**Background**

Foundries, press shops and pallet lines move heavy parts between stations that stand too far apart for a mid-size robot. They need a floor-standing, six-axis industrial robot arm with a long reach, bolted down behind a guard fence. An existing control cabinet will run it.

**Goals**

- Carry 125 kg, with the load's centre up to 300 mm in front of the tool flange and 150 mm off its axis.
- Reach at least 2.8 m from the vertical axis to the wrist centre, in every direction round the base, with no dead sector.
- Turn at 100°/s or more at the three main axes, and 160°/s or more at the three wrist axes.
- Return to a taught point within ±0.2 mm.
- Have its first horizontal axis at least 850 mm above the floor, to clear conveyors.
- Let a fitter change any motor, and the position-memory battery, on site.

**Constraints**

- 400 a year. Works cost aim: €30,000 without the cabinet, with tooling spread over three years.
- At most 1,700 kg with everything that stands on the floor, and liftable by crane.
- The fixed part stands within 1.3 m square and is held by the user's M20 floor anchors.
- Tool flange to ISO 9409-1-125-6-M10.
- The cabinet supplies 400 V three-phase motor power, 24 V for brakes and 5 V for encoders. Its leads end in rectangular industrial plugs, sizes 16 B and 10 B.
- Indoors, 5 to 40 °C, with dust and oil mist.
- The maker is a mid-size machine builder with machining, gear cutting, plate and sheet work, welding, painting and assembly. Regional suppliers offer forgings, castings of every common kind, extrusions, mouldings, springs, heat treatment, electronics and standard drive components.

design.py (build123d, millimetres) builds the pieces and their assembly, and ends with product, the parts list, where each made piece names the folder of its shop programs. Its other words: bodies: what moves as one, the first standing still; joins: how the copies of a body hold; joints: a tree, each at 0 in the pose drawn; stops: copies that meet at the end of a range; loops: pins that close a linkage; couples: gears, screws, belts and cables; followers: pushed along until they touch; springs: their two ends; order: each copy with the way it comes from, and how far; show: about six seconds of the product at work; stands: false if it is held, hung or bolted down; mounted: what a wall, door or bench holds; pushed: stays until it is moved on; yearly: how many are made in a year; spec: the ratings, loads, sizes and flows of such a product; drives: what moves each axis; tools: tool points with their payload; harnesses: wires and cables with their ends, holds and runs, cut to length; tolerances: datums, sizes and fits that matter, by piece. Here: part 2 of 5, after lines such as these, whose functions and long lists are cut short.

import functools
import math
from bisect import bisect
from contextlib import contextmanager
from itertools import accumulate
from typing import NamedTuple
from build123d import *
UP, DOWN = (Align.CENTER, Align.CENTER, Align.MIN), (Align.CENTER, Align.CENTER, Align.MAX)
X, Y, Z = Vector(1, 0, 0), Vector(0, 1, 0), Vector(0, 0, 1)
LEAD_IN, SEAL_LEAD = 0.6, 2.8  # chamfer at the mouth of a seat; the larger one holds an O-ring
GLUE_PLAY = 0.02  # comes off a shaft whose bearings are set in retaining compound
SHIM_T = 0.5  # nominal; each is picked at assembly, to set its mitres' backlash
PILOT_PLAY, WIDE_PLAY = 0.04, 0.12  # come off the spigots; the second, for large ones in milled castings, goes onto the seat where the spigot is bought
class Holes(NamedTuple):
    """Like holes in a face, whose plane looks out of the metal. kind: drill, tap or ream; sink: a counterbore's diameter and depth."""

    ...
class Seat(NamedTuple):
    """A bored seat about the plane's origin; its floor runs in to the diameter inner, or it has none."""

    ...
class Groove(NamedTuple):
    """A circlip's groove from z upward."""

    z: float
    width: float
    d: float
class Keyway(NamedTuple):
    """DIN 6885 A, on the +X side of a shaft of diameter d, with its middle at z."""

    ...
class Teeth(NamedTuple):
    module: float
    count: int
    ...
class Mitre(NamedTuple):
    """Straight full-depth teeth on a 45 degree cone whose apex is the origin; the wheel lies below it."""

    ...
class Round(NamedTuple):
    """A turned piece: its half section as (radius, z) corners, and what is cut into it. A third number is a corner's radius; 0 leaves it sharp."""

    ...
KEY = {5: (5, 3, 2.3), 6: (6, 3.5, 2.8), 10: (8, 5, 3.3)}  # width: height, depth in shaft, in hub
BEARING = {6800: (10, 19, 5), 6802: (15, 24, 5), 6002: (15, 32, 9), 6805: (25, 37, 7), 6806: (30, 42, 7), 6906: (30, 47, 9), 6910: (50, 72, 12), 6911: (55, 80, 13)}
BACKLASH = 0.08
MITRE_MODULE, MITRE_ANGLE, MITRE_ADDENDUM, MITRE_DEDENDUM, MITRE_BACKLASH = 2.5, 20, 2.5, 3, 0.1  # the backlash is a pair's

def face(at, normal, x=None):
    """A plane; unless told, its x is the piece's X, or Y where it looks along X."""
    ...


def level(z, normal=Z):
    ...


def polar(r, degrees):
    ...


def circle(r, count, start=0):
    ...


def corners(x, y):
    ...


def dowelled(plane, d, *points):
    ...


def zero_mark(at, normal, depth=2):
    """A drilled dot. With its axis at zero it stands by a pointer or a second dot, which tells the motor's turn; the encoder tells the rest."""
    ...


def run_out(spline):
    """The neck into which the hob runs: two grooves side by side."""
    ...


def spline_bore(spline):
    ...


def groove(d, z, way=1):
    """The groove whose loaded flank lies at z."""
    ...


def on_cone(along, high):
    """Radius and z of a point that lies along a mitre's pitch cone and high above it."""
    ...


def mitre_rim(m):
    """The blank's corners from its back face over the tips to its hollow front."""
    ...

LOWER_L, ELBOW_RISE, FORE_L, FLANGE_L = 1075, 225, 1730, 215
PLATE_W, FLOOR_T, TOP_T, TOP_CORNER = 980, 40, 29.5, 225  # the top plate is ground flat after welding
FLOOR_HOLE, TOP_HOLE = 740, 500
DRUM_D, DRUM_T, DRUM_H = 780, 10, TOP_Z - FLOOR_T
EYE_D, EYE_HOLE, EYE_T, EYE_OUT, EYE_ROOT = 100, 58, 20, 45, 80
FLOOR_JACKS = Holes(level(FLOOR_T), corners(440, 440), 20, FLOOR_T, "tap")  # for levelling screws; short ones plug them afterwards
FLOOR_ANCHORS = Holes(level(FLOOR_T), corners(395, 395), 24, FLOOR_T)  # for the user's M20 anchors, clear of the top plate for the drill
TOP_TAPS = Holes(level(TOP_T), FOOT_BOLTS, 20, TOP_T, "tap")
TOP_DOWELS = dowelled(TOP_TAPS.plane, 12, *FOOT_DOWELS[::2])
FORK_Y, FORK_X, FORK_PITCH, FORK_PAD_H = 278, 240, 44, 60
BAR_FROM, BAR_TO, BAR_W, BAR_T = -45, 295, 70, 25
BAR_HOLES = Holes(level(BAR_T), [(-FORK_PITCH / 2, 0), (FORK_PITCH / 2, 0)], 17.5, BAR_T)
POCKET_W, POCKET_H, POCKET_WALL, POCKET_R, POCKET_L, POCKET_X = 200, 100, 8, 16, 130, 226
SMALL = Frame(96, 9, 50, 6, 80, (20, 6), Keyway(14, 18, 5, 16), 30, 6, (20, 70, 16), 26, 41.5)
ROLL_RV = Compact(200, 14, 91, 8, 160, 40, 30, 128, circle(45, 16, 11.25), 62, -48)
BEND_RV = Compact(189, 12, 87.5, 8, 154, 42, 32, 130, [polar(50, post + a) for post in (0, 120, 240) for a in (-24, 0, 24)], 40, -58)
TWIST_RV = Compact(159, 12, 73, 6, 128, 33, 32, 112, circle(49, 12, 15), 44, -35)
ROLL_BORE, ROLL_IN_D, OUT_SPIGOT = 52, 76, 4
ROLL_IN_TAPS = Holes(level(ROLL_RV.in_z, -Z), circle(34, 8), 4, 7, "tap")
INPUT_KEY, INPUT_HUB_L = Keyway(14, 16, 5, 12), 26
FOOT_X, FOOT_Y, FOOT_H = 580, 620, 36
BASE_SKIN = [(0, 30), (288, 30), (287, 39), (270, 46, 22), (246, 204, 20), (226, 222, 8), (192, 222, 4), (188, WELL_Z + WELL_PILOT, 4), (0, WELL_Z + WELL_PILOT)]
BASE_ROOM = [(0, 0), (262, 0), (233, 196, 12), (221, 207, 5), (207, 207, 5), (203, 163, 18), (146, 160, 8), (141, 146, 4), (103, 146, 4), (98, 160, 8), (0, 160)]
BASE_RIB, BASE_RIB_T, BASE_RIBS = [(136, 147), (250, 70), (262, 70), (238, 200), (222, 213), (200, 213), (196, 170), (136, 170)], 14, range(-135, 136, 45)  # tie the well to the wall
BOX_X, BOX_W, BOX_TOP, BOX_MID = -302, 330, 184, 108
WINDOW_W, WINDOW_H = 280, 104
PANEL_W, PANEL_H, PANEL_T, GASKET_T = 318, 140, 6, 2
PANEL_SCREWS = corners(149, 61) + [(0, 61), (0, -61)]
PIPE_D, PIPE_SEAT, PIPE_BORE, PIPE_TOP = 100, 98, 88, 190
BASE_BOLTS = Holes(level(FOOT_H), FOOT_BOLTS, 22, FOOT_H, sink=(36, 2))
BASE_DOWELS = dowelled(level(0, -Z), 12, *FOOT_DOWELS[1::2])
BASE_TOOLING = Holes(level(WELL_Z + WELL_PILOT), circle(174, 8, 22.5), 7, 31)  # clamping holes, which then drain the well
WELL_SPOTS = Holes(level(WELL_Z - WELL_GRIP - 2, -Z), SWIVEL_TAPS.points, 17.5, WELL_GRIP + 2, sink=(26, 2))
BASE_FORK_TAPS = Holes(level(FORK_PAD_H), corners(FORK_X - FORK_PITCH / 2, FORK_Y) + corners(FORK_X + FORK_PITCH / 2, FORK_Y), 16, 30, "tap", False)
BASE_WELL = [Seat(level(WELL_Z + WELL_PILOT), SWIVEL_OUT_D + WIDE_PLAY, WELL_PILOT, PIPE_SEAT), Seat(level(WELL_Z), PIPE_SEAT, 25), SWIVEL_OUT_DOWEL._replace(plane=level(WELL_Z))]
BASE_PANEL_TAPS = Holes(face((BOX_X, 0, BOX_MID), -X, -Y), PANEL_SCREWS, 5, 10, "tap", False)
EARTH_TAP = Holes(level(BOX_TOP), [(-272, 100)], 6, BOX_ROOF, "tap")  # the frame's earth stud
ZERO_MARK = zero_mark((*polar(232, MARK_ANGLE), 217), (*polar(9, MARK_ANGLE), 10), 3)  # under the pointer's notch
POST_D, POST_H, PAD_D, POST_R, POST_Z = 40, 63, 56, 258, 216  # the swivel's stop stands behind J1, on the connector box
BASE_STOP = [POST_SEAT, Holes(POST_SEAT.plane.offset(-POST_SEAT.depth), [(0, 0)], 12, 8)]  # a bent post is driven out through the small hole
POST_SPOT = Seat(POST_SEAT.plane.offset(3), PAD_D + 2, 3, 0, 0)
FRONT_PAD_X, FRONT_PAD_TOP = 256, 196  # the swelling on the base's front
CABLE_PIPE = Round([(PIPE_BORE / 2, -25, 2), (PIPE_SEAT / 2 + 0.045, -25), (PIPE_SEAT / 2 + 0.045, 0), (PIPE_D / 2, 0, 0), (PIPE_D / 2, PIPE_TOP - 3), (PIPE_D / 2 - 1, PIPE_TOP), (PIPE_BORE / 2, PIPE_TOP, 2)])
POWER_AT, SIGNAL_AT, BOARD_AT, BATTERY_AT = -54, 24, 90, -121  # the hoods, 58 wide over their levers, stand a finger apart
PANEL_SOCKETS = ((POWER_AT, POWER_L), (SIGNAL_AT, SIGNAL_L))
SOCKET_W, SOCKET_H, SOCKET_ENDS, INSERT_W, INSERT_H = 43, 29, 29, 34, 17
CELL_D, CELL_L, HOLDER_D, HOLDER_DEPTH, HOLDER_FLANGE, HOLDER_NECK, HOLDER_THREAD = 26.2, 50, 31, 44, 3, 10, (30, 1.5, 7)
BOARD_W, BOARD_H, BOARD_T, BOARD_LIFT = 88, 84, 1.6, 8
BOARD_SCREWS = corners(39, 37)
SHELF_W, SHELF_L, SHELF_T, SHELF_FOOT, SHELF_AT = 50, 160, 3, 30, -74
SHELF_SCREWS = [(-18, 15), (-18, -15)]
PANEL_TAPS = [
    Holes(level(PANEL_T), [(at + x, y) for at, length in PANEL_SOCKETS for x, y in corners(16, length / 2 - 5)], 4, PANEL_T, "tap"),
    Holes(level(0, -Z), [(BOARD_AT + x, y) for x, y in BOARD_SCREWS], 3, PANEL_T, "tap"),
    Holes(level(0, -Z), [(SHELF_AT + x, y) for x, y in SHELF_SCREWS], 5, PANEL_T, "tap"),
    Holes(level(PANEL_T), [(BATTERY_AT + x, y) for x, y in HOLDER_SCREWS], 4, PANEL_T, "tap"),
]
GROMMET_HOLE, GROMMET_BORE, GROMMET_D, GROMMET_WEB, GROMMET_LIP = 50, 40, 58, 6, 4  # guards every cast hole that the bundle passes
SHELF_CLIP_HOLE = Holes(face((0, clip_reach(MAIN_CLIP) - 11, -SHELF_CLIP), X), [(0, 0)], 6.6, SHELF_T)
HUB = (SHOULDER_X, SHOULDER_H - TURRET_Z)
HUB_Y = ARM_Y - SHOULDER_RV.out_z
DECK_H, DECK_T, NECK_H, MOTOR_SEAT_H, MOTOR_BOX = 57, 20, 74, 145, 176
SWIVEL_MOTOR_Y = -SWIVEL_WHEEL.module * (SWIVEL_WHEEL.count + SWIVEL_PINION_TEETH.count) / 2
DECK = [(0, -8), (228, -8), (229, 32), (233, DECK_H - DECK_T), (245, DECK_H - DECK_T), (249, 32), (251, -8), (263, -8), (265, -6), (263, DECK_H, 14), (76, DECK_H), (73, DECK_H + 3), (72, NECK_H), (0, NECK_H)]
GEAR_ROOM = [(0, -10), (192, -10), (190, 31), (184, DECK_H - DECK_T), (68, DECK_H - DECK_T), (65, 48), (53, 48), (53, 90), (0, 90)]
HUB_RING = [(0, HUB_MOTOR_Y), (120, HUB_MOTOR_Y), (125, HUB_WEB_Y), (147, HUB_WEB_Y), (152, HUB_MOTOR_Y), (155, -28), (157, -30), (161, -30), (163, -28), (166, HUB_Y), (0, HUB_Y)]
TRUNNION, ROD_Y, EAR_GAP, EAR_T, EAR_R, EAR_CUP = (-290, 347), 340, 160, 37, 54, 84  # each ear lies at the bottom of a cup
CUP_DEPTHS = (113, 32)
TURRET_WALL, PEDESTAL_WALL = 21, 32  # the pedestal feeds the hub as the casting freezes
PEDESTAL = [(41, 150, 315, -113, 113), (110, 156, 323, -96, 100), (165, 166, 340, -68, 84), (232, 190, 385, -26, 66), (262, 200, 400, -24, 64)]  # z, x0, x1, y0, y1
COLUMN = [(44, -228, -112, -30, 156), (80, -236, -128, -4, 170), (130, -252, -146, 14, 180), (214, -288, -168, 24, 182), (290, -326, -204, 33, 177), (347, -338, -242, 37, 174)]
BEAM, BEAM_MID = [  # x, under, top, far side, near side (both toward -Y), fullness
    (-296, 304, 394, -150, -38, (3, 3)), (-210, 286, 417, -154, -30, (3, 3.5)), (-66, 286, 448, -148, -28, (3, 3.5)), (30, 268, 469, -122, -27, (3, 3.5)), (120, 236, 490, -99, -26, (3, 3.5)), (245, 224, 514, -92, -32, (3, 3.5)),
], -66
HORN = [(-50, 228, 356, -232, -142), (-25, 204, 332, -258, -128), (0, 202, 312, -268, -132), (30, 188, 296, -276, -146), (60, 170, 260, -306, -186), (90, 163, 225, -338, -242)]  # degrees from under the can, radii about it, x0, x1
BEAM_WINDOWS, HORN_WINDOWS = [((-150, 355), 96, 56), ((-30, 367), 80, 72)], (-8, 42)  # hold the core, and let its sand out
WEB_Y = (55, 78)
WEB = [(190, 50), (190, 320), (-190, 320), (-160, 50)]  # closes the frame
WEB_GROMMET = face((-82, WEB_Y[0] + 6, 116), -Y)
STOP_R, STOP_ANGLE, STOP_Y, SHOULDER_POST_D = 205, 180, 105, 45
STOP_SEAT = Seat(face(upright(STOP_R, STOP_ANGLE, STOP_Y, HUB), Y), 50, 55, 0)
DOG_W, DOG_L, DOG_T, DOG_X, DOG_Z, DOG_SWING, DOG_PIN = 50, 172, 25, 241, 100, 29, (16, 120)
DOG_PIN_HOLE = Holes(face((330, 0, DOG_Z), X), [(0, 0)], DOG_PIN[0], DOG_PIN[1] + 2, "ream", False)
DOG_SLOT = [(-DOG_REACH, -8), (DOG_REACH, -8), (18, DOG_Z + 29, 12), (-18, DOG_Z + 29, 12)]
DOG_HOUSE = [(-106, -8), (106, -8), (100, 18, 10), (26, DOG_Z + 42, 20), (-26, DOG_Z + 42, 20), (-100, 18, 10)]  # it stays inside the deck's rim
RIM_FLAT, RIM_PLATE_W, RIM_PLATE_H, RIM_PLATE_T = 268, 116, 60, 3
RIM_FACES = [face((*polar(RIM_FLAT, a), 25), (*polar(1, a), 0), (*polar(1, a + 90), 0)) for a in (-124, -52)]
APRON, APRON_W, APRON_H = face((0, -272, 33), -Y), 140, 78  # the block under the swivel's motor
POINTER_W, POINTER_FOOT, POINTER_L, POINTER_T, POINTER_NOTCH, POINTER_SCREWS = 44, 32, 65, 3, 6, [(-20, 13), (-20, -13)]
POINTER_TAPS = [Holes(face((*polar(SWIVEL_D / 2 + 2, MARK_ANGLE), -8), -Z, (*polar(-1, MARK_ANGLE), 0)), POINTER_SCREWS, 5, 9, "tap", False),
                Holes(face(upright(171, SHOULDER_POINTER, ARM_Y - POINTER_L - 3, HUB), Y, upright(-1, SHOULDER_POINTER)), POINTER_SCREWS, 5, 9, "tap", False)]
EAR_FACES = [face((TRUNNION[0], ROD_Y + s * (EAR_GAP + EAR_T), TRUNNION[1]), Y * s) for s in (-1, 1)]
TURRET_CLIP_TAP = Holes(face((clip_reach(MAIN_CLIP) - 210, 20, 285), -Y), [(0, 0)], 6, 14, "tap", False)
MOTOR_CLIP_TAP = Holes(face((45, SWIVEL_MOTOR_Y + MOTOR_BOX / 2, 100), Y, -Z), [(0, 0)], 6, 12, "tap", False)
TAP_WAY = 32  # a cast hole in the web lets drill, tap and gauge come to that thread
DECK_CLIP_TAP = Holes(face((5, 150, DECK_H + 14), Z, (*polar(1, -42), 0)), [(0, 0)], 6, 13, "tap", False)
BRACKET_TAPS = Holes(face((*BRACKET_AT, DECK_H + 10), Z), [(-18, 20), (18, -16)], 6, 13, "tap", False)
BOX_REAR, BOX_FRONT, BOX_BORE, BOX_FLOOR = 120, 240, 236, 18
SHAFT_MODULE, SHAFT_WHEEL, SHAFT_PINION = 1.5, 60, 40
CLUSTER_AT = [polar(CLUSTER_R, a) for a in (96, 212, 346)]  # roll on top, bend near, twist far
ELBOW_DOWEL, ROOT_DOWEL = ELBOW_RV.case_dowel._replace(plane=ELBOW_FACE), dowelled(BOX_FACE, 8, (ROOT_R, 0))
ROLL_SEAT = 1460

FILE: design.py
FORE_REAR = [Seat(level(BOX_FRONT - 6, -Z), 80.02, 22, 70), ROOT_DOWEL._replace(plane=level(BOX_FRONT, -Z))]  # a lip seal, which the gearbox's grease reaches through the roll shaft's open, floating bearing
PINION_SEATS = [Seat(face((x, y, BOX_FRONT - 6), -Z), BEARING[6805][1] + 0.02, BEARING[6805][2] + 0.5, 0) for x, y in CLUSTER_AT[:2]]  # carry the two long pinions' far ends
CREEP_RING, CREEP_GROOVE = 79, Seat(level(BOX_FRONT + 1.5), 83.2, 2.7, lead=0)  # its O-ring keeps that bearing from creeping round, and lets it slide as the forearm warms
PIPE_SEAL, ROOT_SEAL, SIDE_SEAL = (PIPE_D, 120, 12), (60, 80, 8), (55, 65, 4)
FORE_MARK = zero_mark((107, 0, 1446), X)
FORE_FRONT = [Seat(level(ROLL_SEAT), ROLL_RV.body, 28), Holes(level(ROLL_SEAT), ROLL_RV.holes.points, 8, 18, "tap", False)]
# Three shafts, one inside the other. Their ends are welded on, then straightened and ground on their seats in one setting. Every bearing goes on after that, from the rear
ROLL_TUBE, BEND_TUBE, TWIST_BAR = (50, 2, 277, 1406), (30, 1.5, 228, 1488), (15, 0, 133, 1502)  # diameter, wall, from, to
ROLL_KEY, BEND_KEY, TWIST_KEY = Keyway(50, 220, 6, 14), Keyway(28, 192, 5, 12), Keyway(15, 157, 5, 28)
ROLL_TEETH, BEND_TEETH, TWIST_TEETH = (Teeth(SHAFT_MODULE, SHAFT_WHEEL, z, z + 16) for z in (212, 184, 144))
SET_SCREW, SET_Z = (5, 6, 2.5), 166  # ISO 4026: thread, length, key. One bears on the twist wheel's key, and one on the bar
SET_TAPS = tuple(Holes(face(way * 15.5 + Z * SET_Z, way), [(0, 0)], SET_SCREW[0], 9, "tap") for way in (X, Y))
WEAR_RING, WEAR_RING_Z = (55, 60, 25), 247  # the root seal's hard, plunge-ground track
SOCKET_L, ROLL_SOCKET, BEND_SOCKET, TWIST_SOCKET = 16, 25.05, 15.025, 7.52  # length, radii
ROLL_STUB = Round([(21.005, 202), (24.99, 202), (24.99, 228), (27.51, 228), (27.51, WEAR_RING_Z + WEAR_RING[2]), (29.5, WEAR_RING_Z + WEAR_RING[2]), (29.5, ROLL_TUBE[2] + SOCKET_L), (ROLL_SOCKET, ROLL_TUBE[2] + SOCKET_L),
                   (ROLL_SOCKET, ROLL_TUBE[2]), (20, ROLL_TUBE[2]), (20, 209), (21.005, 209)], grooves=(groove(50, 212, -1),), keyway=ROLL_KEY)
ROLL_FLANGE = Round([(ROLL_SOCKET, ROLL_TUBE[3] - SOCKET_L), (28, ROLL_TUBE[3] - SOCKET_L), (28, 1406), (42, 1406), (42, 1415), (ROLL_IN_D / 2, 1415), (ROLL_IN_D / 2, 1412), (23.25, 1412), (23.25, ROLL_TUBE[3]), (ROLL_SOCKET, ROLL_TUBE[3])],
                    (Holes(level(1412), ROLL_IN_TAPS.points, 4.5, 6),))
BEND_STUB = Round([(11.995, 175), (13.99, 175), (13.99, 202), (14.99, 202), (14.99, BEND_TUBE[2]), (13.47, BEND_TUBE[2]), (13.47, BEND_TUBE[2] + SOCKET_L), (9, BEND_TUBE[2] + SOCKET_L),
                   (9, 183), (10.5, 181), (10.5, 180), (11.995, 180)], grooves=(groove(28, 184, -1), groove(30, 209)), keyway=BEND_KEY, edge=0.3)
ROLL_WHEEL = Round([(25, ROLL_TEETH.z0), (ROLL_TEETH.tip, ROLL_TEETH.z0), (ROLL_TEETH.tip, ROLL_TEETH.z1), (25, ROLL_TEETH.z1)], hub_key=ROLL_KEY, teeth=ROLL_TEETH)
BEND_WHEEL = Round([(14, BEND_TEETH.z0), (BEND_TEETH.tip, BEND_TEETH.z0), (BEND_TEETH.tip, BEND_TEETH.z1), (16.9, BEND_TEETH.z1, 0.5), (16.9, 202), (14, 202)], hub_key=BEND_KEY, teeth=BEND_TEETH, edge=0.3)
TWIST_WHEEL = Round([(7.5, 138), (8.9, 138), (15.5, 144, 2), (TWIST_TEETH.tip, 144), (TWIST_TEETH.tip, 160), (15.5, 160, 2), (15.5, 172), (8.9, 175), (7.5, 175)], SET_TAPS, hub_key=TWIST_KEY, teeth=TWIST_TEETH, edge=0.3)
BEND_STEADY_AT, TWIST_STEADIES_AT = 850, (1060, 620)
# A steady carries a bearing; its O-ring grips the drawn tube round it, whatever that bore measures.
BEND_STEADY = Round([(17.5, -8), (22.8, -8), (22.8, 8), (20.985, 8), (20.985, 0), (17.5, 0)], grooves=(Groove(-5.5, 2.7, 43),))
TWIST_STEADY = Round([(9.5, -8), (13.35, -8), (13.35, 6), (11.99, 6), (11.99, 0), (9.5, 0)], grooves=(Groove(-5.5, 2.7, 24),), edge=0.3)
# The wrist plugs in by fine splines, which slide as the forearm warms; the mitres are located by their own front bearings. Each coupling's plain mouth leads its shaft in, and the outer teeth meet 8 mm before the inner.
# Splines, necks and couplings all stay tough at 32 HRC, and are put together with moly paste.
BEND_SPLINE, TWIST_SPLINE = Teeth(0.5, 57, -210, -190), Teeth(0.5, 27, -226, -214)


def coupling(spline, socket, r, z0, z1):
    bore = spline_bore(spline)
    return Round([(socket, z0), (r, z0), (r, z1), (socket, z1), (socket, spline.z1 + 2), (bore, spline.z1), (bore, spline.z0), (socket, spline.z0 - 2)], hub_spline=spline, edge=1)


BEND_COUPLING, TWIST_COUPLING = coupling(BEND_SPLINE, BEND_SOCKET, 20.5, -256, -176), coupling(TWIST_SPLINE, TWIST_SOCKET, 10.5, -242, -200)
PINION_WASHER_Z = SMALL.shaft_l + 2


def motor_pinion(wheel, seat=None):
    """The pinion, on its motor's shaft, that reaches that wheel. A long one runs on to a bearing in that seat."""
    t = Teeth(SHAFT_MODULE, SHAFT_PINION, wheel.z0 - BOX_REAR, wheel.z1 - BOX_REAR)
    end = [(10, t.z1)]
    if seat:
        z, width = seat.plane.origin.Z - BOX_REAR, BEARING[6805][2]
        end = [(14, t.z1, 2), (14, z), (12.505, z), (12.505, z + width), (10, z + width)]
    return Round([(7, SMALL.collar[1]), (14, SMALL.collar[1]), (14, t.z0, 2), (t.tip, t.z0), (t.tip, t.z1), *end, (10, PINION_WASHER_Z), (7, PINION_WASHER_Z, 0)], hub_key=SMALL.key, teeth=t)


ROLL_PINION, BEND_PINION, TWIST_PINION = motor_pinion(ROLL_TEETH, PINION_SEATS[0]), motor_pinion(BEND_TEETH, PINION_SEATS[1]), motor_pinion(TWIST_TEETH)

# ---------------------------------------------------------------- wrist: the origin is where J4, J5 and J6 meet

WRIST_REAR, CARTRIDGE_SEAT, HEAD_Y, HEAD_BORE = -222, -164, 46, 38
LARGE_MITRE, SMALL_MITRE = Mitre(26, 10, 30, 38), Mitre(18, 8, 20, 27)
BEND_SEAT = -LARGE_MITRE.back + BEND_RV.in_z
HEAD_SEAT = BEND_SEAT + BEND_RV.depth
ADAPTER_T = FORE_L + WRIST_REAR - ROLL_SEAT - ROLL_RV.out_z
ADAPTER_R, NECK_R, NECK_BORE, NECK_SPIGOT = 95, 71, 110, 7
NECK_SCREWS = circle(NECK_R, 8, 22.5)
ROLL_ADAPTER = Round([(24, 0), (ROLL_RV.out_d / 2, 0), (ROLL_RV.out_d / 2, -OUT_SPIGOT), (ADAPTER_R, -OUT_SPIGOT), (ADAPTER_R, ADAPTER_T), (NECK_BORE / 2 - WIDE_PLAY / 2, ADAPTER_T), (NECK_BORE / 2 - WIDE_PLAY / 2, ADAPTER_T + NECK_SPIGOT), (24, ADAPTER_T + NECK_SPIGOT)],
                     (Holes(level(ADAPTER_T + NECK_SPIGOT), ROLL_RV.taps.points, 9, ADAPTER_T + NECK_SPIGOT, sink=(14, 13)), Holes(level(ADAPTER_T), NECK_SCREWS, 10, ADAPTER_T + OUT_SPIGOT, "tap"),
                      dowelled(level(ADAPTER_T), 8, (NECK_R, 0)), zero_mark((ADAPTER_R, 0, 2), X)))
NECK_SKIN = [(0, WRIST_REAR), (84, WRIST_REAR), (83, -204, 8), (74, -178, 40), (55, -142, 50), (50, -95, 200), (50, -10), (0, -10)]
HEAD_SKIN = [(0, HEAD_SEAT - OUT_SPIGOT), (70, HEAD_SEAT - OUT_SPIGOT), (70, -46, 5), (63, -40, 6), (62, -28, 10), (53, -18, 14), (52, HEAD_Y, 4), (0, HEAD_Y)]
NECK_BOLTS = Holes(face((WRIST_REAR, 0, 0), -X), NECK_SCREWS, 11, 16)
NECK_DOWEL, NECK_MARK = dowelled(NECK_BOLTS.plane, 8, (NECK_R, 0)), zero_mark((-114, -52.5, 0), -Y)
CARTRIDGE_SCREWS, TRUNNION_SCREWS = circle(46.5, 4, 45), [polar(38, a) for a in (0, 60, 125, 235, 300)]
WRIST_BACK = [Seat(face((WRIST_REAR, 0, 0), -X), NECK_BORE, CARTRIDGE_SEAT - WRIST_REAR, 80, SEAL_LEAD), Seat(face((CARTRIDGE_SEAT, 0, 0), -X), 80, 24, 72, SEAL_LEAD), Holes(face((CARTRIDGE_SEAT, 0, 0), -X), CARTRIDGE_SCREWS, 5, 10, "tap", False), NECK_BOLTS]
WRIST_NEAR = [Seat(face((0, HEAD_SEAT - OUT_SPIGOT, 0), -Y), BEND_RV.out_d, OUT_SPIGOT, 2 * HEAD_BORE), Holes(face((0, HEAD_SEAT, 0), -Y), BEND_RV.out_bolts, 12, 19, "tap", False)]
WRIST_FAR = [Seat(face((0, HEAD_Y, 0), Y), 52, 20, lead=SEAL_LEAD), Holes(face((0, HEAD_Y, 0), Y), TRUNNION_SCREWS, 5, 10, "tap", False)]
# Both mitre rooms are filled with fluid grease, which is changed through a nipple and a plug.
HEAD_PORTS = [Holes(face((-125, 57, 0), Y), [(0, 0)], 10, 22, "tap", sink=(15, 1), fine=1), Holes(face((53, 4, 0), X), [(0, 0)], 10, 16, "tap", sink=(15, 2), fine=1)]
# Gearing and its bearings: each piece's origin is the apex of its mitre, and it lies toward -Z
SHOULDER, SIDE_Y, SPUR_END, TWIST_TAIL = 30, 74, 89, -196
SPUR_KEY, SPUR_HUB, SUPPORT_RING = Keyway(14, -84.5, 5, 16), 95, (14, 20, 1.5)  # a screw in the shaft's end clamps gear, support ring, bearings and spacer against the mitre
CARTRIDGE = Round([(23.515, -172), (53, -172), (53, CARTRIDGE_SEAT - SHIM_T), (40 - PILOT_PLAY / 2, CARTRIDGE_SEAT - SHIM_T), (40 - PILOT_PLAY / 2, -146), (29, -136), (29, -43), (23.515, -43), (23.515, -52), (21, -52), (21, -163), (23.515, -163)],
                  (Holes(level(-172, -Z), CARTRIDGE_SCREWS, 5.5, 8),))
BEND_MITRE = Round([(12.015, BEND_SPLINE.z0), (BEND_SPLINE.tip, BEND_SPLINE.z0), (BEND_SPLINE.tip, BEND_SPLINE.z1 + 8), (15.005, BEND_SPLINE.z1 + 9), (15.005, -43), (17.5, -43), (17.5, -LARGE_MITRE.back, 2), *mitre_rim(LARGE_MITRE),
                    (12.015, -LARGE_MITRE.dish), (12.015, -35), (10, -35), (10, TWIST_TAIL + BEARING[6802][2]), (12.015, TWIST_TAIL + BEARING[6802][2])], grooves=(groove(30, -172, -1), *run_out(BEND_SPLINE)), teeth=BEND_SPLINE, mitre=LARGE_MITRE)
TWIST_MITRE = Round([(0, TWIST_SPLINE.z0), (TWIST_SPLINE.tip, TWIST_SPLINE.z0), (TWIST_SPLINE.tip, TWIST_SPLINE.z1 + 8), (7.505, TWIST_SPLINE.z1 + 9), (7.505, -SHOULDER), (8.75, -SHOULDER),
                     (8.75, -SMALL_MITRE.back, 1), *mitre_rim(SMALL_MITRE), (0, -SMALL_MITRE.dish)], grooves=(groove(15, TWIST_TAIL, -1), *run_out(TWIST_SPLINE)), teeth=TWIST_SPLINE, mitre=SMALL_MITRE, edge=0.3)
CROSS_SHAFT = Round([(0, 1 - SPUR_HUB), (6.99, 1 - SPUR_HUB), (6.99, 0.3 - SIDE_Y), (7.505, 1.2 - SIDE_Y), (7.505, -SHOULDER), (10, -SHOULDER), (10, -SMALL_MITRE.back, 1), *mitre_rim(SMALL_MITRE), (0, -SMALL_MITRE.dish)],
                    (Holes(level(1 - SPUR_HUB, -Z), [(0, 0)], 5, 10, "tap", False),), keyway=SPUR_KEY, mitre=SMALL_MITRE, edge=0.3)
BEARING_SPACER = Round([(7.6, BEARING[6002][2] - SIDE_Y), (10, BEARING[6002][2] - SIDE_Y), (10, -SHOULDER - BEARING[6002][2]), (7.6, -SHOULDER - BEARING[6002][2])], edge=0.3)


def input_mitre(m, shoulder):
    """A mitre whose keyed shank goes into a reducer's input gear."""
    end = -shoulder - INPUT_HUB_L + 2
    collar = [(11, -shoulder), (11, -m.back, 1)] if shoulder > m.back else []
    return Round([(0, end), (6.99, end), (6.99, -shoulder), *collar, *mitre_rim(m), (0, -m.dish)], (Holes(level(end, -Z), [(0, 0)], 5, 9, "tap", False),), keyway=INPUT_KEY._replace(z=-shoulder - INPUT_KEY.z), mitre=m)


BEND_INPUT, TWIST_INPUT = input_mitre(LARGE_MITRE, LARGE_MITRE.back), input_mitre(SMALL_MITRE, SHOULDER)
CROSS_TEETH, IDLER_TEETH, COUNTER_TEETH = (Teeth(1.5, n, -SPUR_END, -77) for n in (40, 30, 32))
IDLER_X = 0.75 * (CROSS_TEETH.count + IDLER_TEETH.count)
COUNTER_X = IDLER_X + 0.75 * (IDLER_TEETH.count + COUNTER_TEETH.count)
CROSS_GEAR, COUNTER_GEAR = (Round([(7, -SPUR_HUB), (14, -SPUR_HUB), (14, t.z0, 1), (t.tip, t.z0), (t.tip, t.z1), (14, t.z1, 1), (14, -SIDE_Y - SUPPORT_RING[2]), (7, -SIDE_Y - SUPPORT_RING[2])],
                                  hub_key=SPUR_KEY, teeth=t, edge=0.3) for t in (CROSS_TEETH, COUNTER_TEETH))
IDLER_GEAR = Round([(9.495, -SPUR_END), (IDLER_TEETH.tip, -SPUR_END), (IDLER_TEETH.tip, -77), (9.495, -77), (9.495, -82), (8, -82), (8, -84), (9.495, -84)], teeth=IDLER_TEETH, edge=0.3)
IDLER_PIN = Round([(0, -92), (4.995, -92), (4.995, -77), (6.25, -77), (6.25, -SIDE_Y), (5.02, -SIDE_Y), (5.02, -60), (0, -60)], grooves=(groove(10, -SPUR_END, -1),), edge=0.3)
SHAFT_BORE = [(16.005, -SHOULDER), (16.005, -39), (14, -39), (14, -65), (16.005, -65), (16.005, -SIDE_Y)]
BEND_TRUNNION = Round([(25.005, -SIDE_Y), (25.005, -62), (SIDE_SEAL[0] / 2, -62), (SIDE_SEAL[0] / 2, -56), (46, -56), (46, -HEAD_Y - SHIM_T), (26 - PILOT_PLAY / 2, -HEAD_Y - SHIM_T), (26 - PILOT_PLAY / 2, -33), (23, -SHOULDER), *SHAFT_BORE], (Holes(level(-56, -Z), TRUNNION_SCREWS, 5.5, 10, sink=(10, 5.5)),))
COUNTER_SLEEVE = Round([(30, -SIDE_Y), (30, -70 - SHIM_T), (25 - GLUE_PLAY, -70 - SHIM_T), (25 - GLUE_PLAY, -SHOULDER), *SHAFT_BORE])  # tried dry for its shim, then set in retaining compound

# The wrist body: X runs to the flange. It is one fork, whose near cheek is a drum round the bend's reducer.
NOSE_X, NOSE_R, DRUM_Y, DRUM_R = 156, 91, (-120, -76), 108
TWIST_SEAT = COUNTER_X + SHOULDER - TWIST_RV.in_z
BODY_ROWS = [(-4, -114, (108, 10), (50, 4)), (45, -114, (108, 12), (58, 8)), (90, -111, (105, 32), (70, 26)), (120, -101, (97, 62), (82, 50)), (150, -88, (88, 85), (88, 68))]  # x, near y, then half width and corner radius, near and far
NOSE_SKIN = [(0, 140), (NOSE_R, 140, 3), (NOSE_R, NOSE_X), (0, NOSE_X)]
DRUM_SKIN = [(0, DRUM_Y[0]), (DRUM_R, DRUM_Y[0]), (DRUM_R, DRUM_Y[1], 6), (0, DRUM_Y[1])]
HEAD_CLEAR = [(0, BEND_SEAT - 1), (74, BEND_SEAT - 1), (74, DRUM_Y[1]), (80, DRUM_Y[1]), (80, -57), (67, -37), (66, -25), (57, -15), (57, 58), (0, 58)]
NECK_CLEAR = [(0, -178), (77, -178), (58, -142), (53, -95), (53, 0), (0, 0)]
SIDE_T, SIDE_R, COVER_R, COVER_ROOM, COVER_H, COVER_DEPTH = 16, (58, 40), (49, 39), (34.5, 28), 35, 30  # radii about J5 and about the counter shaft
COVER_SCREWS = [(-21, 37), (-21, -37), (58, 37), (58, -37), (COUNTER_X + 18, 29), (COUNTER_X + 18, -29)]
COVER_GASKET_T = 1
COVER_HOLES = Holes(level(COVER_H), COVER_SCREWS, 4.5, COVER_H, sink=(7.5, 17))
COVER_PORTS = Holes(level(COVER_H), [(26, 16), (76, -12)], 10, COVER_H - COVER_DEPTH, "tap", fine=1)
SIDE_FACE = face((0, SIDE_Y, 0), Y)
BODY_FAR = [Seat(SIDE_FACE, 72.02, 12.3, SIDE_SEAL[1]), Seat(SIDE_FACE.offset(-12.3), SIDE_SEAL[1], 4, lead=0), Seat(face((COUNTER_X, SIDE_Y, 0), Y), 60.4, 4, 50), Seat(face((COUNTER_X, SIDE_Y - 4, 0), Y), 50, 58, 0),
            Holes(SIDE_FACE, [(IDLER_X, 0)], 10, 16, "ream"), Holes(SIDE_FACE, COVER_SCREWS, 4, 9, "tap", False)]
CAP_SCREWS = circle(102.5, 6)
BODY_CLAMPS = Holes(face((0, BEND_SEAT, 0), -Y), BEND_RV.holes.points[4:12], 8, DRUM_Y[1] - BEND_SEAT, "tap")  # the drum's rear holes go through, and clamp the casting
BODY_NEAR = [Seat(face((0, DRUM_Y[0], 0), -Y), BEND_RV.d + 1, BEND_SEAT - DRUM_Y[0], BEND_RV.body, SEAL_LEAD), Seat(face((0, BEND_SEAT, 0), -Y), BEND_RV.body, DRUM_Y[1] - BEND_SEAT),
             Holes(BODY_CLAMPS.plane, [p for p in BEND_RV.holes.points if p not in BODY_CLAMPS.points], 8, 15, "tap", False), BODY_CLAMPS, Holes(face((0, DRUM_Y[0], 0), -Y), CAP_SCREWS, 4, 9, "tap", False)]
BODY_FRONT = [Seat(face((NOSE_X, 0, 0), X), TWIST_RV.body, 26, 54, SEAL_LEAD), Holes(face((NOSE_X, 0, 0), X), TWIST_RV.holes.points, 6, 11.5, "tap", False)]
BODY_MARK = zero_mark((-DRUM_R, DRUM_Y[1] - 10, 0), -X)
NOSE_PORTS = [Holes(face((120, 0, 88 * s), Z * s), [(0, 0)], 10, 37, "tap", False, (18, 27), 1) for s in (1, -1)]
NOSE_WAYS = [Holes(port.plane, port.points, 6, 62) for port in NOSE_PORTS]
CAP_SPIGOT = (BODY_NEAR[0].d - WIDE_PLAY) / 2
BEND_COVER = Round([(0, 13), (80, 13), (91, 2), (91, -3.5), (CAP_SPIGOT, -3.5), (CAP_SPIGOT, 0), (DRUM_R, 0), (DRUM_R, 7), (97, 7), (87, 18, 22), (0, 18)], (Holes(level(7), CAP_SCREWS, 4.5, 7, sink=(7.5, 4)),))
RING_T, RING_H, RING_R = TWIST_SEAT - NOSE_X, 34, 88
NOSE_RING = Round([(TWIST_RV.body / 2, 0.3, 0), (TWIST_RV.body / 2 + 0.3, 0, 0), (RING_R, 0), (RING_R, RING_H), (81, RING_H), (81, RING_T), (TWIST_RV.body / 2, RING_T)],
                  (Holes(level(RING_T), TWIST_RV.holes.points, 6.6, RING_T), zero_mark((84.5, 0, RING_H), Z)), edge=0.8)
TOOL_T = FLANGE_L - TWIST_SEAT - TWIST_RV.out_z
TOOL_D, TOOL_CIRCLE, TOOL_RECESS = 160, 125, (80, 8)  # ISO 9409-1-125-6-M10
TOOL_FLANGE = Round([(0, 0), (TWIST_RV.out_d / 2, 0), (TWIST_RV.out_d / 2, -OUT_SPIGOT), (TOOL_D / 2, -OUT_SPIGOT), (TOOL_D / 2, TOOL_T), (TOOL_RECESS[0] / 2, TOOL_T), (TOOL_RECESS[0] / 2, TOOL_T - TOOL_RECESS[1]), (0, TOOL_T - TOOL_RECESS[1])],
                    (Holes(level(TOOL_T), TWIST_RV.out_bolts, 9, TOOL_T, sink=(14, 11)), Holes(level(TOOL_T), circle(TOOL_CIRCLE / 2, 6, 30), 10, TOOL_T + OUT_SPIGOT, "tap"),
                     Holes(level(TOOL_T), [(TOOL_CIRCLE / 2, 0)], 10, 12, "ream", False), zero_mark((TOOL_D / 2, 0, 1), X)), edge=1)


# ================================================================ modelling helpers


def outline(points):
    """A sketch through corners (x, y) or (x, y, radius)."""
    with BuildSketch() as sketch:
        with BuildLine():
            Polyline(*[p[:2] for p in points], close=True)
        make_face()
        for x, y, r in (p for p in points if len(p) > 2 and p[2]):
            fillet(sketch.vertices().sort_by_distance((x, y, 0))[0], r)
    return sketch.sketch


def spun(points, at=Plane.XY):
    """A solid of revolution about the Z of a plane, from (radius, z) corners."""
    half = at.location * Plane.XZ.location * outline(points)
    with BuildPart() as part:
        revolve(half, Axis(at.origin, at.z_dir))
    return part.part


def slab(sketch, at, height, edge=0, taper=0):
    """A sketch extruded from a plane, with rounded edges."""
    flat = at.location * sketch
    with BuildPart() as part:
        extrude(flat, height, dir=at.z_dir, taper=taper)
        if edge:
            ends = part.faces().sort_by(Axis(at.origin, at.z_dir))
            fillet(ends[-1].edges() + ([] if taper else ends[0].edges()), edge)
    return part.part


def oblong(w, h, r):
    with BuildSketch() as sketch:
        if 2 * r < h:
            RectangleRounded(w, h, r)
        else:
            SlotOverall(w, h)
    return sketch.sketch


def pear(radii, apart):
    """Two circles on X and their common tangents."""
    turn = math.degrees(math.acos((radii[0] - radii[1]) / apart))
    (ax, ay), (bx, by) = polar(radii[0], turn), polar(radii[1], turn)
    with BuildSketch() as sketch:
        with BuildLine():
            ThreePointArc((ax, ay), (-radii[0], 0), (ax, -ay))
            Line((ax, -ay), (apart + bx, -by))
            ThreePointArc((apart + bx, -by), (apart + radii[1], 0), (apart + bx, by))
            Line((apart + bx, by), (ax, ay))
        make_face()
    return sketch.sketch


def boss(at, d, height, draft=2):
    """Adds a drafted boss whose top is that plane."""
    with Locations(at):
        Cone(d / 2 + height * math.tan(math.radians(draft)), d / 2, height, align=DOWN)


def hollows(cut):
    """What a seat, or each of a set of holes, takes out of the metal."""
    r = cut.d / 2
    if isinstance(cut, Seat):
        mouth = [(r, -cut.lead), (r + cut.lead, 0)] if cut.lead else [(r, 0)]
        return [spun([(0, -cut.depth), (r, -cut.depth), *mouth, (0, 0)], cut.plane)]
    tip = [(0, -cut.core_depth), (cut.core / 2, -cut.core_depth), (cut.core / 2, -cut.depth)] if cut.kind == "tap" and not cut.through else [(0, -cut.depth)]
    mouth = [(r, -cut.sink[1]), (cut.sink[0] / 2, -cut.sink[1]), (cut.sink[0] / 2, 0)] if cut.sink[0] else [(r, 0)]
    hole = spun([*tip, (r, -cut.depth), *mouth, (0, 0)])
    return [cut.plane.location * Pos(x, y) * hole for x, y in cut.points]


def machine(*cuts):
    """Cuts seats and holes into the piece that is being built."""
    if cuts:
        add([hollow for cut in cuts for hollow in hollows(cut)], mode=Mode.SUBTRACT)


def broken(piece):
    """A turned piece's corners, with a chamfer on each square outer one."""
    points, out = piece.corners, []
    for a, b, c in zip(points[-1:] + points, points, points[1:] + points[:1]):
        u, v = Vector(b[0] - a[0], b[1] - a[1]), Vector(c[0] - b[0], c[1] - b[1])
        if len(b) == 2 and b[0] and u.normalized().cross(v.normalized()).Z > 0.99:
            size = min(piece.edge, 0.4 * u.length, 0.4 * v.length)
            out += [tuple(Vector(*b) + w.normalized() * size)[:2] for w in (-u, v)]
        else:
            out.append(b)
    return out


def tooth_gap(t):
    """What a hob of 20 degrees leaves between two teeth, on +X."""
    m, pitch_r, slope, corner = t.module, t.module * t.count / 2, math.radians(20), 0.2 * t.module
    half = math.pi * m / 4 + BACKLASH / 2

    def rolled(x, deep, normal, r=0):
        run = deep / math.tan(normal)
        across, out = run + r * math.cos(normal), pitch_r - deep - r * math.sin(normal)
        return polar(math.hypot(across, out), math.degrees((x - run) / pitch_r + math.atan2(across, out)))

    flat = half - 1.25 * m * math.tan(slope) - corner * math.tan(math.radians(35))
    root = [rolled(flat, 1.25 * m - corner, math.radians(a), corner) for a in (90, 38, 20)]
    flank = [root[2]] + [rolled(half - deep * math.tan(slope), deep, slope) for deep in (0, -m)]
    with BuildSketch() as gap:
        with BuildLine():
            for side in (1, -1):
                for arc in (root, flank):
                    ThreePointArc(*[(x, side * y) for x, y in arc])
            (x, y), (u, v) = root[0], flank[2]
            Line((x, y), (x, -y))
            Polyline((u, v), (u + m, 0), (u, -v))
        make_face()
    return gap.sketch


def spline_hole(t):
    """The corners of the broach for a hub that slides on those teeth."""
    pitch_r, slope = t.module * t.count / 2, math.radians(20)
    flank = []
    for r in (spline_bore(t) - 0.05, pitch_r, t.tip + 0.1):
        lean = math.acos(min(1, pitch_r * math.cos(slope) / r))
        flank.append((r, 90 / t.count + math.degrees(math.tan(slope) - slope - math.tan(lean) + lean)))
    return [polar(r, (k + 0.5) * 360 / t.count + side * half) for k in range(t.count) for side in (-1, 1) for r, half in flank[::-side]]


def mitre_flank(m):
    """Points (across, high) of a flank at the large end: the involute of the back cone."""
    slope = math.radians(MITRE_ANGLE)
    points = []
    for high in (-MITRE_DEDENDUM, *(share * MITRE_ADDENDUM for share in (-0.7, -0.4, 0, 0.5, 1.2))):
        lean = math.acos(min(1, m.cone * math.cos(slope) / (m.cone + high)))
        turn = (math.pi * MITRE_MODULE + MITRE_BACKLASH) / 4 / m.cone + math.tan(lean) - lean - math.tan(slope) + slope
        points.append(((m.cone + high) * math.sin(turn), (m.cone + high) * math.cos(turn) - m.cone))
    return points


def mitre_gap(m):
    """One gap, on +X; its flanks run to the apex."""
    with BuildPart() as gap:
        for along in (m.cone - m.face - 1, m.cone + 1):
            r, z = on_cone(along, 0)
            flank = [(x * along / m.cone, y * along / m.cone) for x, y in mitre_flank(m)]
            with BuildSketch(Plane(origin=(r, 0, z), x_dir=Y, z_dir=(1, 0, -1))):
                with BuildLine():
                    Spline(*flank)
                    Spline(*[(-x, y) for x, y in flank])
                    for x, y in (flank[0], flank[-1]):
                        Line((x, y), (-x, y))
                make_face()
        loft(ruled=True)
    return gap.part


def cut_keyway(key):
    add(slab(oblong(key.length, key.width, key.width), face((key.floor, 0, key.z), X, Z), KEY[key.width][0]), mode=Mode.SUBTRACT)


def turned(piece):
    """A round piece: the revolved section, then grooves, teeth, keyways and holes."""
    with BuildPart() as part:
        add(spun(broken(piece)))
        for g in piece.grooves:
            add(ring(g.d, g.d + 6, g.z, g.z + g.width), mode=Mode.SUBTRACT)
        if t := piece.teeth:
            gap = slab(tooth_gap(t), level(t.z0), t.z1 - t.z0)
            with PolarLocations(0, t.count):
                add(gap, mode=Mode.SUBTRACT)
        if piece.mitre:
            gap = mitre_gap(piece.mitre)
            with PolarLocations(0, piece.mitre.count):
                add(gap, mode=Mode.SUBTRACT)
        if t := piece.hub_spline:
            add(slab(outline(spline_hole(t)), level(t.z0 - 2), t.z1 - t.z0 + 4), mode=Mode.SUBTRACT)
        if piece.keyway:
            cut_keyway(piece.keyway)
        if piece.hub_key:
            Box(piece.hub_key.roof, piece.hub_key.width, 2 * FORE_L, align=(Align.MIN, Align.CENTER, Align.CENTER), mode=Mode.SUBTRACT)
        machine(*piece.holes)
    return part.part


def ring(bore, d, z0, z1):
    return spun([(bore / 2, z0), (d / 2, z0), (d / 2, z1), (bore / 2, z1)])


def grommet_hole(at):
    """A cored hole, with a flat land for the grommet's lip on each side; the nearer land is that plane."""
    land, r = GROMMET_D / 2 + 2, GROMMET_HOLE / 2
    return spun([(0, -GROMMET_WEB - 12), (land, -GROMMET_WEB - 12), (land, -GROMMET_WEB), (r, -GROMMET_WEB), (r, 0), (land, 0), (land, 10), (0, 10)], at)


def section(x, y0, y1, z0, z1, n, mid, slope):
    """The outline across X at x: y0 to y1 wide at height mid, z0 to z1 high. n: how full it is above and below. Both halves lean in from mid by slope, the draft."""
    y, half, edges = (y0 + y1) / 2, (y1 - y0) / 2, []
    for high, power in zip((z1 - mid, z0 - mid), n):
        lean = min(slope * abs(high), 0.6 * half)
        turns = [k * math.pi / 400 for k in range(401)]
        rise = [abs(math.sin(t)) ** (2 / power) if 0 < k < 400 else 0 for k, t in enumerate(turns)]
        fine = [Vector(x, y + (half - lean * r) * math.copysign(abs(math.cos(t)) ** (2 / power), math.cos(t)), mid + high * r) for t, r in zip(turns, rise)]
        run = [0, *accumulate((b - a).length for a, b in zip(fine, fine[1:]))]
        spots = [(bisect(run, s := run[-1] * k / 12) - 1, s) for k in range(1, 12)]
        points = [fine[0], *(fine[i] + (fine[i + 1] - fine[i]) * ((s - run[i]) / (run[i + 1] - run[i])) for i, s in spots), fine[-1]]
        ways = [Vector(0, -lean, way * high).normalized() * (run[-1] / 12) for way in (1, -1)]
        edges.append(Edge.make_spline(points, ways, parameters=list(range(13)), scale=False))
    return Wire(edges)


def barrel(row, depth, mid):
    """Rows that close an end round about Z."""
    x, y0, y1, z0, z1, n = row
    rows = []
    for f in (0.12, 0.2, 0.3, 0.4, 0.5, 0.6, 0.7, 0.8, 0.87, 0.93, 0.97, 0.99, 1):
        fz = 1 - (1 - f) ** 4 * 1.3
        rows.append((x + depth * (1 - math.sqrt(1 - f * f)), y0 * f, y1 * f, mid + (z0 - mid) * fz, mid + (z1 - mid) * fz, n))
    return rows


def even(rows, count):
    """Rows at even steps, on curves that pass through the given ones and never overshoot them."""
    flat = [(*r[:5], *r[5]) for r in rows]
    steps = [math.hypot(b[0] - a[0], max(abs(v - u) for u, v in zip(a[1:5], b[1:5]))) for a, b in zip(flat, flat[1:])]
    rates = [[(v - u) / h for u, v in zip(a, b)] for a, b, h in zip(flat, flat[1:], steps)]
    slopes = [rates[0], *([2 * p * q / (p + q) if p * q > 0 else 0 for p, q in zip(a, b)] for a, b in zip(rates, rates[1:])), rates[-1]]
    out = []
    for i in range(count):
        s, k = i * sum(steps) / (count - 1), 0
        while k < len(steps) - 1 and s > steps[k]:
            s, k = s - steps[k], k + 1
        t, h = s / steps[k], steps[k]
        r = [(1 + 2 * t) * (1 - t) ** 2 * a + t * (1 - t) ** 2 * h * p + t * t * (3 - 2 * t) * b + t * t * (t - 1) * h * q for a, b, p, q in zip(flat[k], flat[k + 1], slopes[k], slopes[k + 1])]
        out.append((*r[:5], (r[5], r[6])))
    return out


def flowing(rows, mid, count):
    """A smooth solid along X through rows (x, y0, y1, z0, z1, n), widest at the height mid."""
    rows = even(rows, count)
    near = [(rows[max(k - 1, 0)], rows[min(k + 1, len(rows) - 1)]) for k in range(len(rows))]
    steep = [min(math.hypot(1, max(abs(b[1] - a[1]), abs(b[2] - a[2])) / (b[0] - a[0])), 4) for a, b in near]
    return Solid.make_loft([section(*r, mid, math.tan(math.radians(2)) * s) for r, s in zip(rows, steep)])


def box_section(w, h, r, wall=0):
    """A rounded rectangle, or the eight-sided core that leaves this wall inside it."""
    with BuildSketch() as sketch:
        Rectangle(w - 2 * wall, h - 2 * wall)
        if wall:
            chamfer(sketch.vertices(), max(r - 1.2 * wall, 6))
        else:
            fillet(sketch.vertices(), r)
    return sketch.sketch


def stacked(rows, r, wall=0):
    """A loft up Z through rounded rectangles (z, x0, x1, y0, y1), or its core."""
    sections = [face(((x0 + x1) / 2, (y0 + y1) / 2, z), Z).location * box_section(x1 - x0, y1 - y0, r, wall).face() for z, x0, x1, y0, y1 in rows]
    with BuildPart() as part:
        loft(sections, ruled=wall > 0)
    return part.part


def plate(sketch, thickness, *cuts):
    with BuildPart() as part:
        extrude(sketch, thickness, dir=Z)
        machine(*cuts)
    return part.part


def pierced(thickness, d, points=((0, 0),)):
    return Holes(level(thickness), list(points), d, thickness)


def angle(foot, leg, t):
    """The section of a strip bent square on a radius of t: its foot runs along -X, its leg up Y, from the outer corner."""
    return outline([(-foot, 0), (0, 0, 2 * t), (0, leg), (-t, leg), (-t, t, t), (-foot, t)])


ALONG_X, ALONG_Y = face((0, 0, 0), X), face((0, 0, 0), Y)

# ================================================================ riser


def make_floor_plate():
    return plate(oblong(PLATE_W, PLATE_W, 12), FLOOR_T, pierced(FLOOR_T, FLOOR_HOLE), FLOOR_JACKS, FLOOR_ANCHORS)


def top_outline():
    with BuildSketch() as octagon:
        Rectangle(PLATE_W, PLATE_W)
        chamfer(octagon.vertices(), TOP_CORNER)
        Circle(TOP_HOLE / 2, mode=Mode.SUBTRACT)
    return octagon.sketch


def make_top_plate():
    return plate(top_outline(), TOP_T, TOP_TAPS, TOP_DOWELS)


def make_drum():
    return ring(DRUM_D - 2 * DRUM_T, DRUM_D, 0, DRUM_H)


def make_lifting_eye():
    with BuildSketch() as eye:
        Circle(EYE_D / 2)
        split(bisect_by=Plane.YZ.offset(-EYE_OUT))
        Rectangle(EYE_OUT, EYE_ROOT, align=(Align.MAX, Align.CENTER))
    return plate(eye.sketch, EYE_T, pierced(EYE_T, EYE_HOLE))


def make_fork_bar():
    return plate(Pos((BAR_FROM + BAR_TO) / 2, 0) * oblong(BAR_TO - BAR_FROM, BAR_W, 12), BAR_T, BAR_HOLES)


def make_fork_pocket():
    with BuildPart() as tube:
        with BuildSketch():
            RectangleRounded(POCKET_W, POCKET_H, POCKET_R)
            RectangleRounded(POCKET_W - 2 * POCKET_WALL, POCKET_H - 2 * POCKET_WALL, POCKET_R - POCKET_WALL, mode=Mode.SUBTRACT)
        extrude(amount=POCKET_L / 2, both=True)
    return tube.part

# ================================================================ base


def base_skin():
    with BuildPart() as base:
        add(slab(oblong(FOOT_X, FOOT_Y, 24), level(0), FOOT_H, 4, 2))
        add(spun(BASE_SKIN))
        add(slab(outline([(-BOX_W / 2 - 5, 0), (BOX_W / 2 + 5, 0), (BOX_W / 2, BOX_TOP, 12), (-BOX_W / 2, BOX_TOP, 12)]), face((BOX_X, 0, 0), X), 140))  # connector box
        for x, y in corners(FORK_X, FORK_Y):  # pads for the fork bars
            add(slab(oblong(86, 50, 14), face((x, y, FOOT_H - 1), Z), FORK_PAD_H - FOOT_H + 1, taper=3))
        add(slab(oblong(88, 130, 20), face((-POST_R + 1, 0, BOX_TOP - 1), Z), POST_Z + POST_SPOT.depth - BOX_TOP + 1, 4, 3))  # the stop's boss
        add(slab(oblong(36, 60, 10), face((FRONT_PAD_X - 12, 0, FOOT_H), Z), FRONT_PAD_TOP - FOOT_H, 6, 2))
    return base.part


def base_room():
    with BuildPart() as room:
        add(spun(BASE_ROOM))
        rib = slab(outline(BASE_RIB), Plane.XZ.offset(-BASE_RIB_T / 2), BASE_RIB_T)
        with Locations(*[Rot(0, 0, turn) for turn in BASE_RIBS]):
            add(rib, mode=Mode.SUBTRACT)
        add(slab(oblong(110, 130, 20), face((-POST_R + 22, 0, BOX_MID + WINDOW_H / 2), Z), 60), mode=Mode.SUBTRACT)  # solid round the stop
        add(slab(oblong(WINDOW_W, WINDOW_H, 10), face((BOX_X, 0, BOX_MID), X), 130))
    return room.part


def make_base():
    with BuildPart() as base:
        add(base_skin())
        add(base_room(), mode=Mode.SUBTRACT)
        machine(*BASE_WELL, WELL_SPOTS, POST_SPOT, *BASE_STOP, BASE_BOLTS, BASE_DOWELS, BASE_TOOLING, BASE_FORK_TAPS, BASE_PANEL_TAPS, EARTH_TAP, ZERO_MARK)
    return base.part


def make_cable_pipe():
    return turned(CABLE_PIPE)


def make_connector_plate():
    with BuildSketch() as panel:
        RectangleRounded(PANEL_W, PANEL_H, 8)
        for at, length in PANEL_SOCKETS:
            with Locations((at, 0)):
                RectangleRounded(INSERT_W + 1, length - SOCKET_ENDS + 1, 2, mode=Mode.SUBTRACT)  # cut-outs of sizes 16 B and 10 B
    return plate(panel.sketch, PANEL_T, pierced(PANEL_T, 5.5, PANEL_SCREWS), pierced(PANEL_T, HOLDER_D + 1, [(BATTERY_AT, 0)]), *PANEL_TAPS)


def make_plate_gasket():
    with BuildSketch() as frame:
        RectangleRounded(PANEL_W, PANEL_H, 8)
        RectangleRounded(WINDOW_W, WINDOW_H, 10, mode=Mode.SUBTRACT)
    return plate(frame.sketch, GASKET_T, pierced(GASKET_T, 5.5, PANEL_SCREWS))


def make_cable_shelf():
    with BuildPart() as shelf:
        add(slab(angle(SHELF_FOOT, SHELF_L, SHELF_T), face((0, -SHELF_W / 2, 0), Y), SHELF_W))
        machine(Holes(level(0), SHELF_SCREWS, 5.5, SHELF_T), SHELF_CLIP_HOLE)
    return shelf.part


def make_encoder_board():
    return plate(oblong(BOARD_W, BOARD_H, 2), BOARD_T, pierced(BOARD_T, 3.2, BOARD_SCREWS))


# ================================================================ turret


def horn(wall=0):
    """A loft through sections that fan round the balancer, or its core."""
    sections = []
    for turn, r0, r1, x0, x1 in HORN:
        y, z = polar((r0 + r1) / 2 + wall / 6, turn - 90)
        sections.append(face(((x0 + x1) / 2, ROD_Y + y, TRUNNION[1] + z), (0, *polar(1, turn))).location * box_section(x1 - x0, r1 - r0, 0.4 * min(x1 - x0, r1 - r0), wall).face())
    with BuildPart() as part:
        loft(sections, ruled=wall > 0)
    return part.part


def beam():
    return Plane.XZ.location * flowing(BEAM, BEAM_MID, 9)


def beam_core():
    sections = [face((x, -(far + near) / 2, (z0 + z1) / 2), X).location * box_section(near - far, z1 - z0, 0.37 * min(near - far, z1 - z0), TURRET_WALL).face() for x, z0, z1, far, near, _ in BEAM]
    with BuildPart() as part:
        loft(sections, ruled=True)
    return part.part


def cup(ear, depth):
    return spun([(0, -EAR_T), (EAR_R - 8, -EAR_T), (EAR_R, 5 - EAR_T), (EAR_R, depth, 5), (0, depth)], ear)


@functools.cache
def turret_frame():
    hub = face((HUB[0], 0, HUB[1]), Y)
    with BuildPart() as room:
        add([stacked(COLUMN, 40, TURRET_WALL), beam_core(), horn(TURRET_WALL)])
        add([face((x, 0, z), Y).location * ring(0, d, -50, 2 * ROD_Y) for (x, z), d in ((TRUNNION, 2 * EAR_R + 8), (HUB, 2 * STOP_R - 60), ((HUB[0] - STOP_R, HUB[1]), 84))], mode=Mode.SUBTRACT)
        add([slab(oblong(w, h, h), face((x, 100, z), Y), 70) for (x, z), w, h in BEAM_WINDOWS])
        add([face((-210, ROD_Y, TRUNNION[1]), (0, *polar(1, turn - 90))).location * ring(0, 44, 240, 340) for turn in HORN_WINDOWS])
    with BuildPart() as frame:
        add([stacked(COLUMN, 40), beam(), horn(), stacked(PEDESTAL, 36), slab(outline(WEB), Plane.XZ.offset(-WEB_Y[1]), WEB_Y[1] - WEB_Y[0])])
        boss(STOP_SEAT.plane, 72, 16, 15)
        add([room.part, stacked(PEDESTAL, 36, PEDESTAL_WALL), grommet_hole(WEB_GROMMET), MOTOR_CLIP_TAP.plane.location * ring(0, TAP_WAY, 100, 180)], mode=Mode.SUBTRACT)
        add(spun([(0, -120), (160, -120), (160, HUB_Y - 3), (170, HUB_Y - 3), (170, 120), (0, 120)], hub), mode=Mode.SUBTRACT)
    return frame.part


@functools.cache
def turret_casting():
    hub = face((HUB[0], 0, HUB[1]), Y)
    with BuildPart() as pads:
        for taps, high in zip(POINTER_TAPS, (16, 24)):
            add(slab(Pos(-POINTER_FOOT / 2 - 1, 0) * oblong(POINTER_FOOT + 8, POINTER_W + 4, 4), taps.plane.offset(-high), high))
        add(slab(oblong(APRON_W, APRON_H, 8), APRON.offset(-24), 24, 4))
        add(slab(outline(DOG_HOUSE), face((DOG_X - 43, 0, 0), X), 65))
        boss(DOG_PIN_HOLE.plane, 34, 72)
        boss(TURRET_CLIP_TAP.plane.location * Pos(-10, 0), 50, 20)
        boss(DECK_CLIP_TAP.plane.location * Pos(-8, 0), 40, 18)
        for place in BRACKET_TAPS.places(Location()):
            boss(place, 20, 14)
        add([slab(oblong(RIM_PLATE_W + 6, 62, 5), flat.offset(-11), 11) for flat in RIM_FACES])
    rooms = [
        *(ear.location * ring(0, EAR_CUP, 0, depth + 5) for ear, depth in zip(EAR_FACES, CUP_DEPTHS)),
        spun([(0, 0), (PAD_D / 2 + 3, 0), (PAD_D / 2 + 8, 12), (0, 12)], STOP_SEAT.plane),
        slab(outline(DOG_SLOT), face((DOG_X - DOG_T / 2 - 1, 0, 0), X), DOG_T + 2),
        spun(GEAR_ROOM),
        spun([(0, 6), (38, 6), (38, 60), (72, 65), (78, 72), (78, MOTOR_SEAT_H - 20), (72, MOTOR_SEAT_H - 14), (0, MOTOR_SEAT_H - 14)], face((0, SWIVEL_MOTOR_Y, 0), Z)),  # the pinion's room
    ]
    with BuildPart() as turret:
        add(spun(DECK))
        add(turret_frame())
        add([cup(ear, depth) for ear, depth in zip(EAR_FACES, CUP_DEPTHS)])
        add([spun(HUB_RING, hub), slab(oblong(MOTOR_BOX, MOTOR_BOX, 22), face((0, SWIVEL_MOTOR_Y, 50), Z), MOTOR_SEAT_H - 50)])
        add(pads.part)
        add(rooms, mode=Mode.SUBTRACT)
    return turret.part
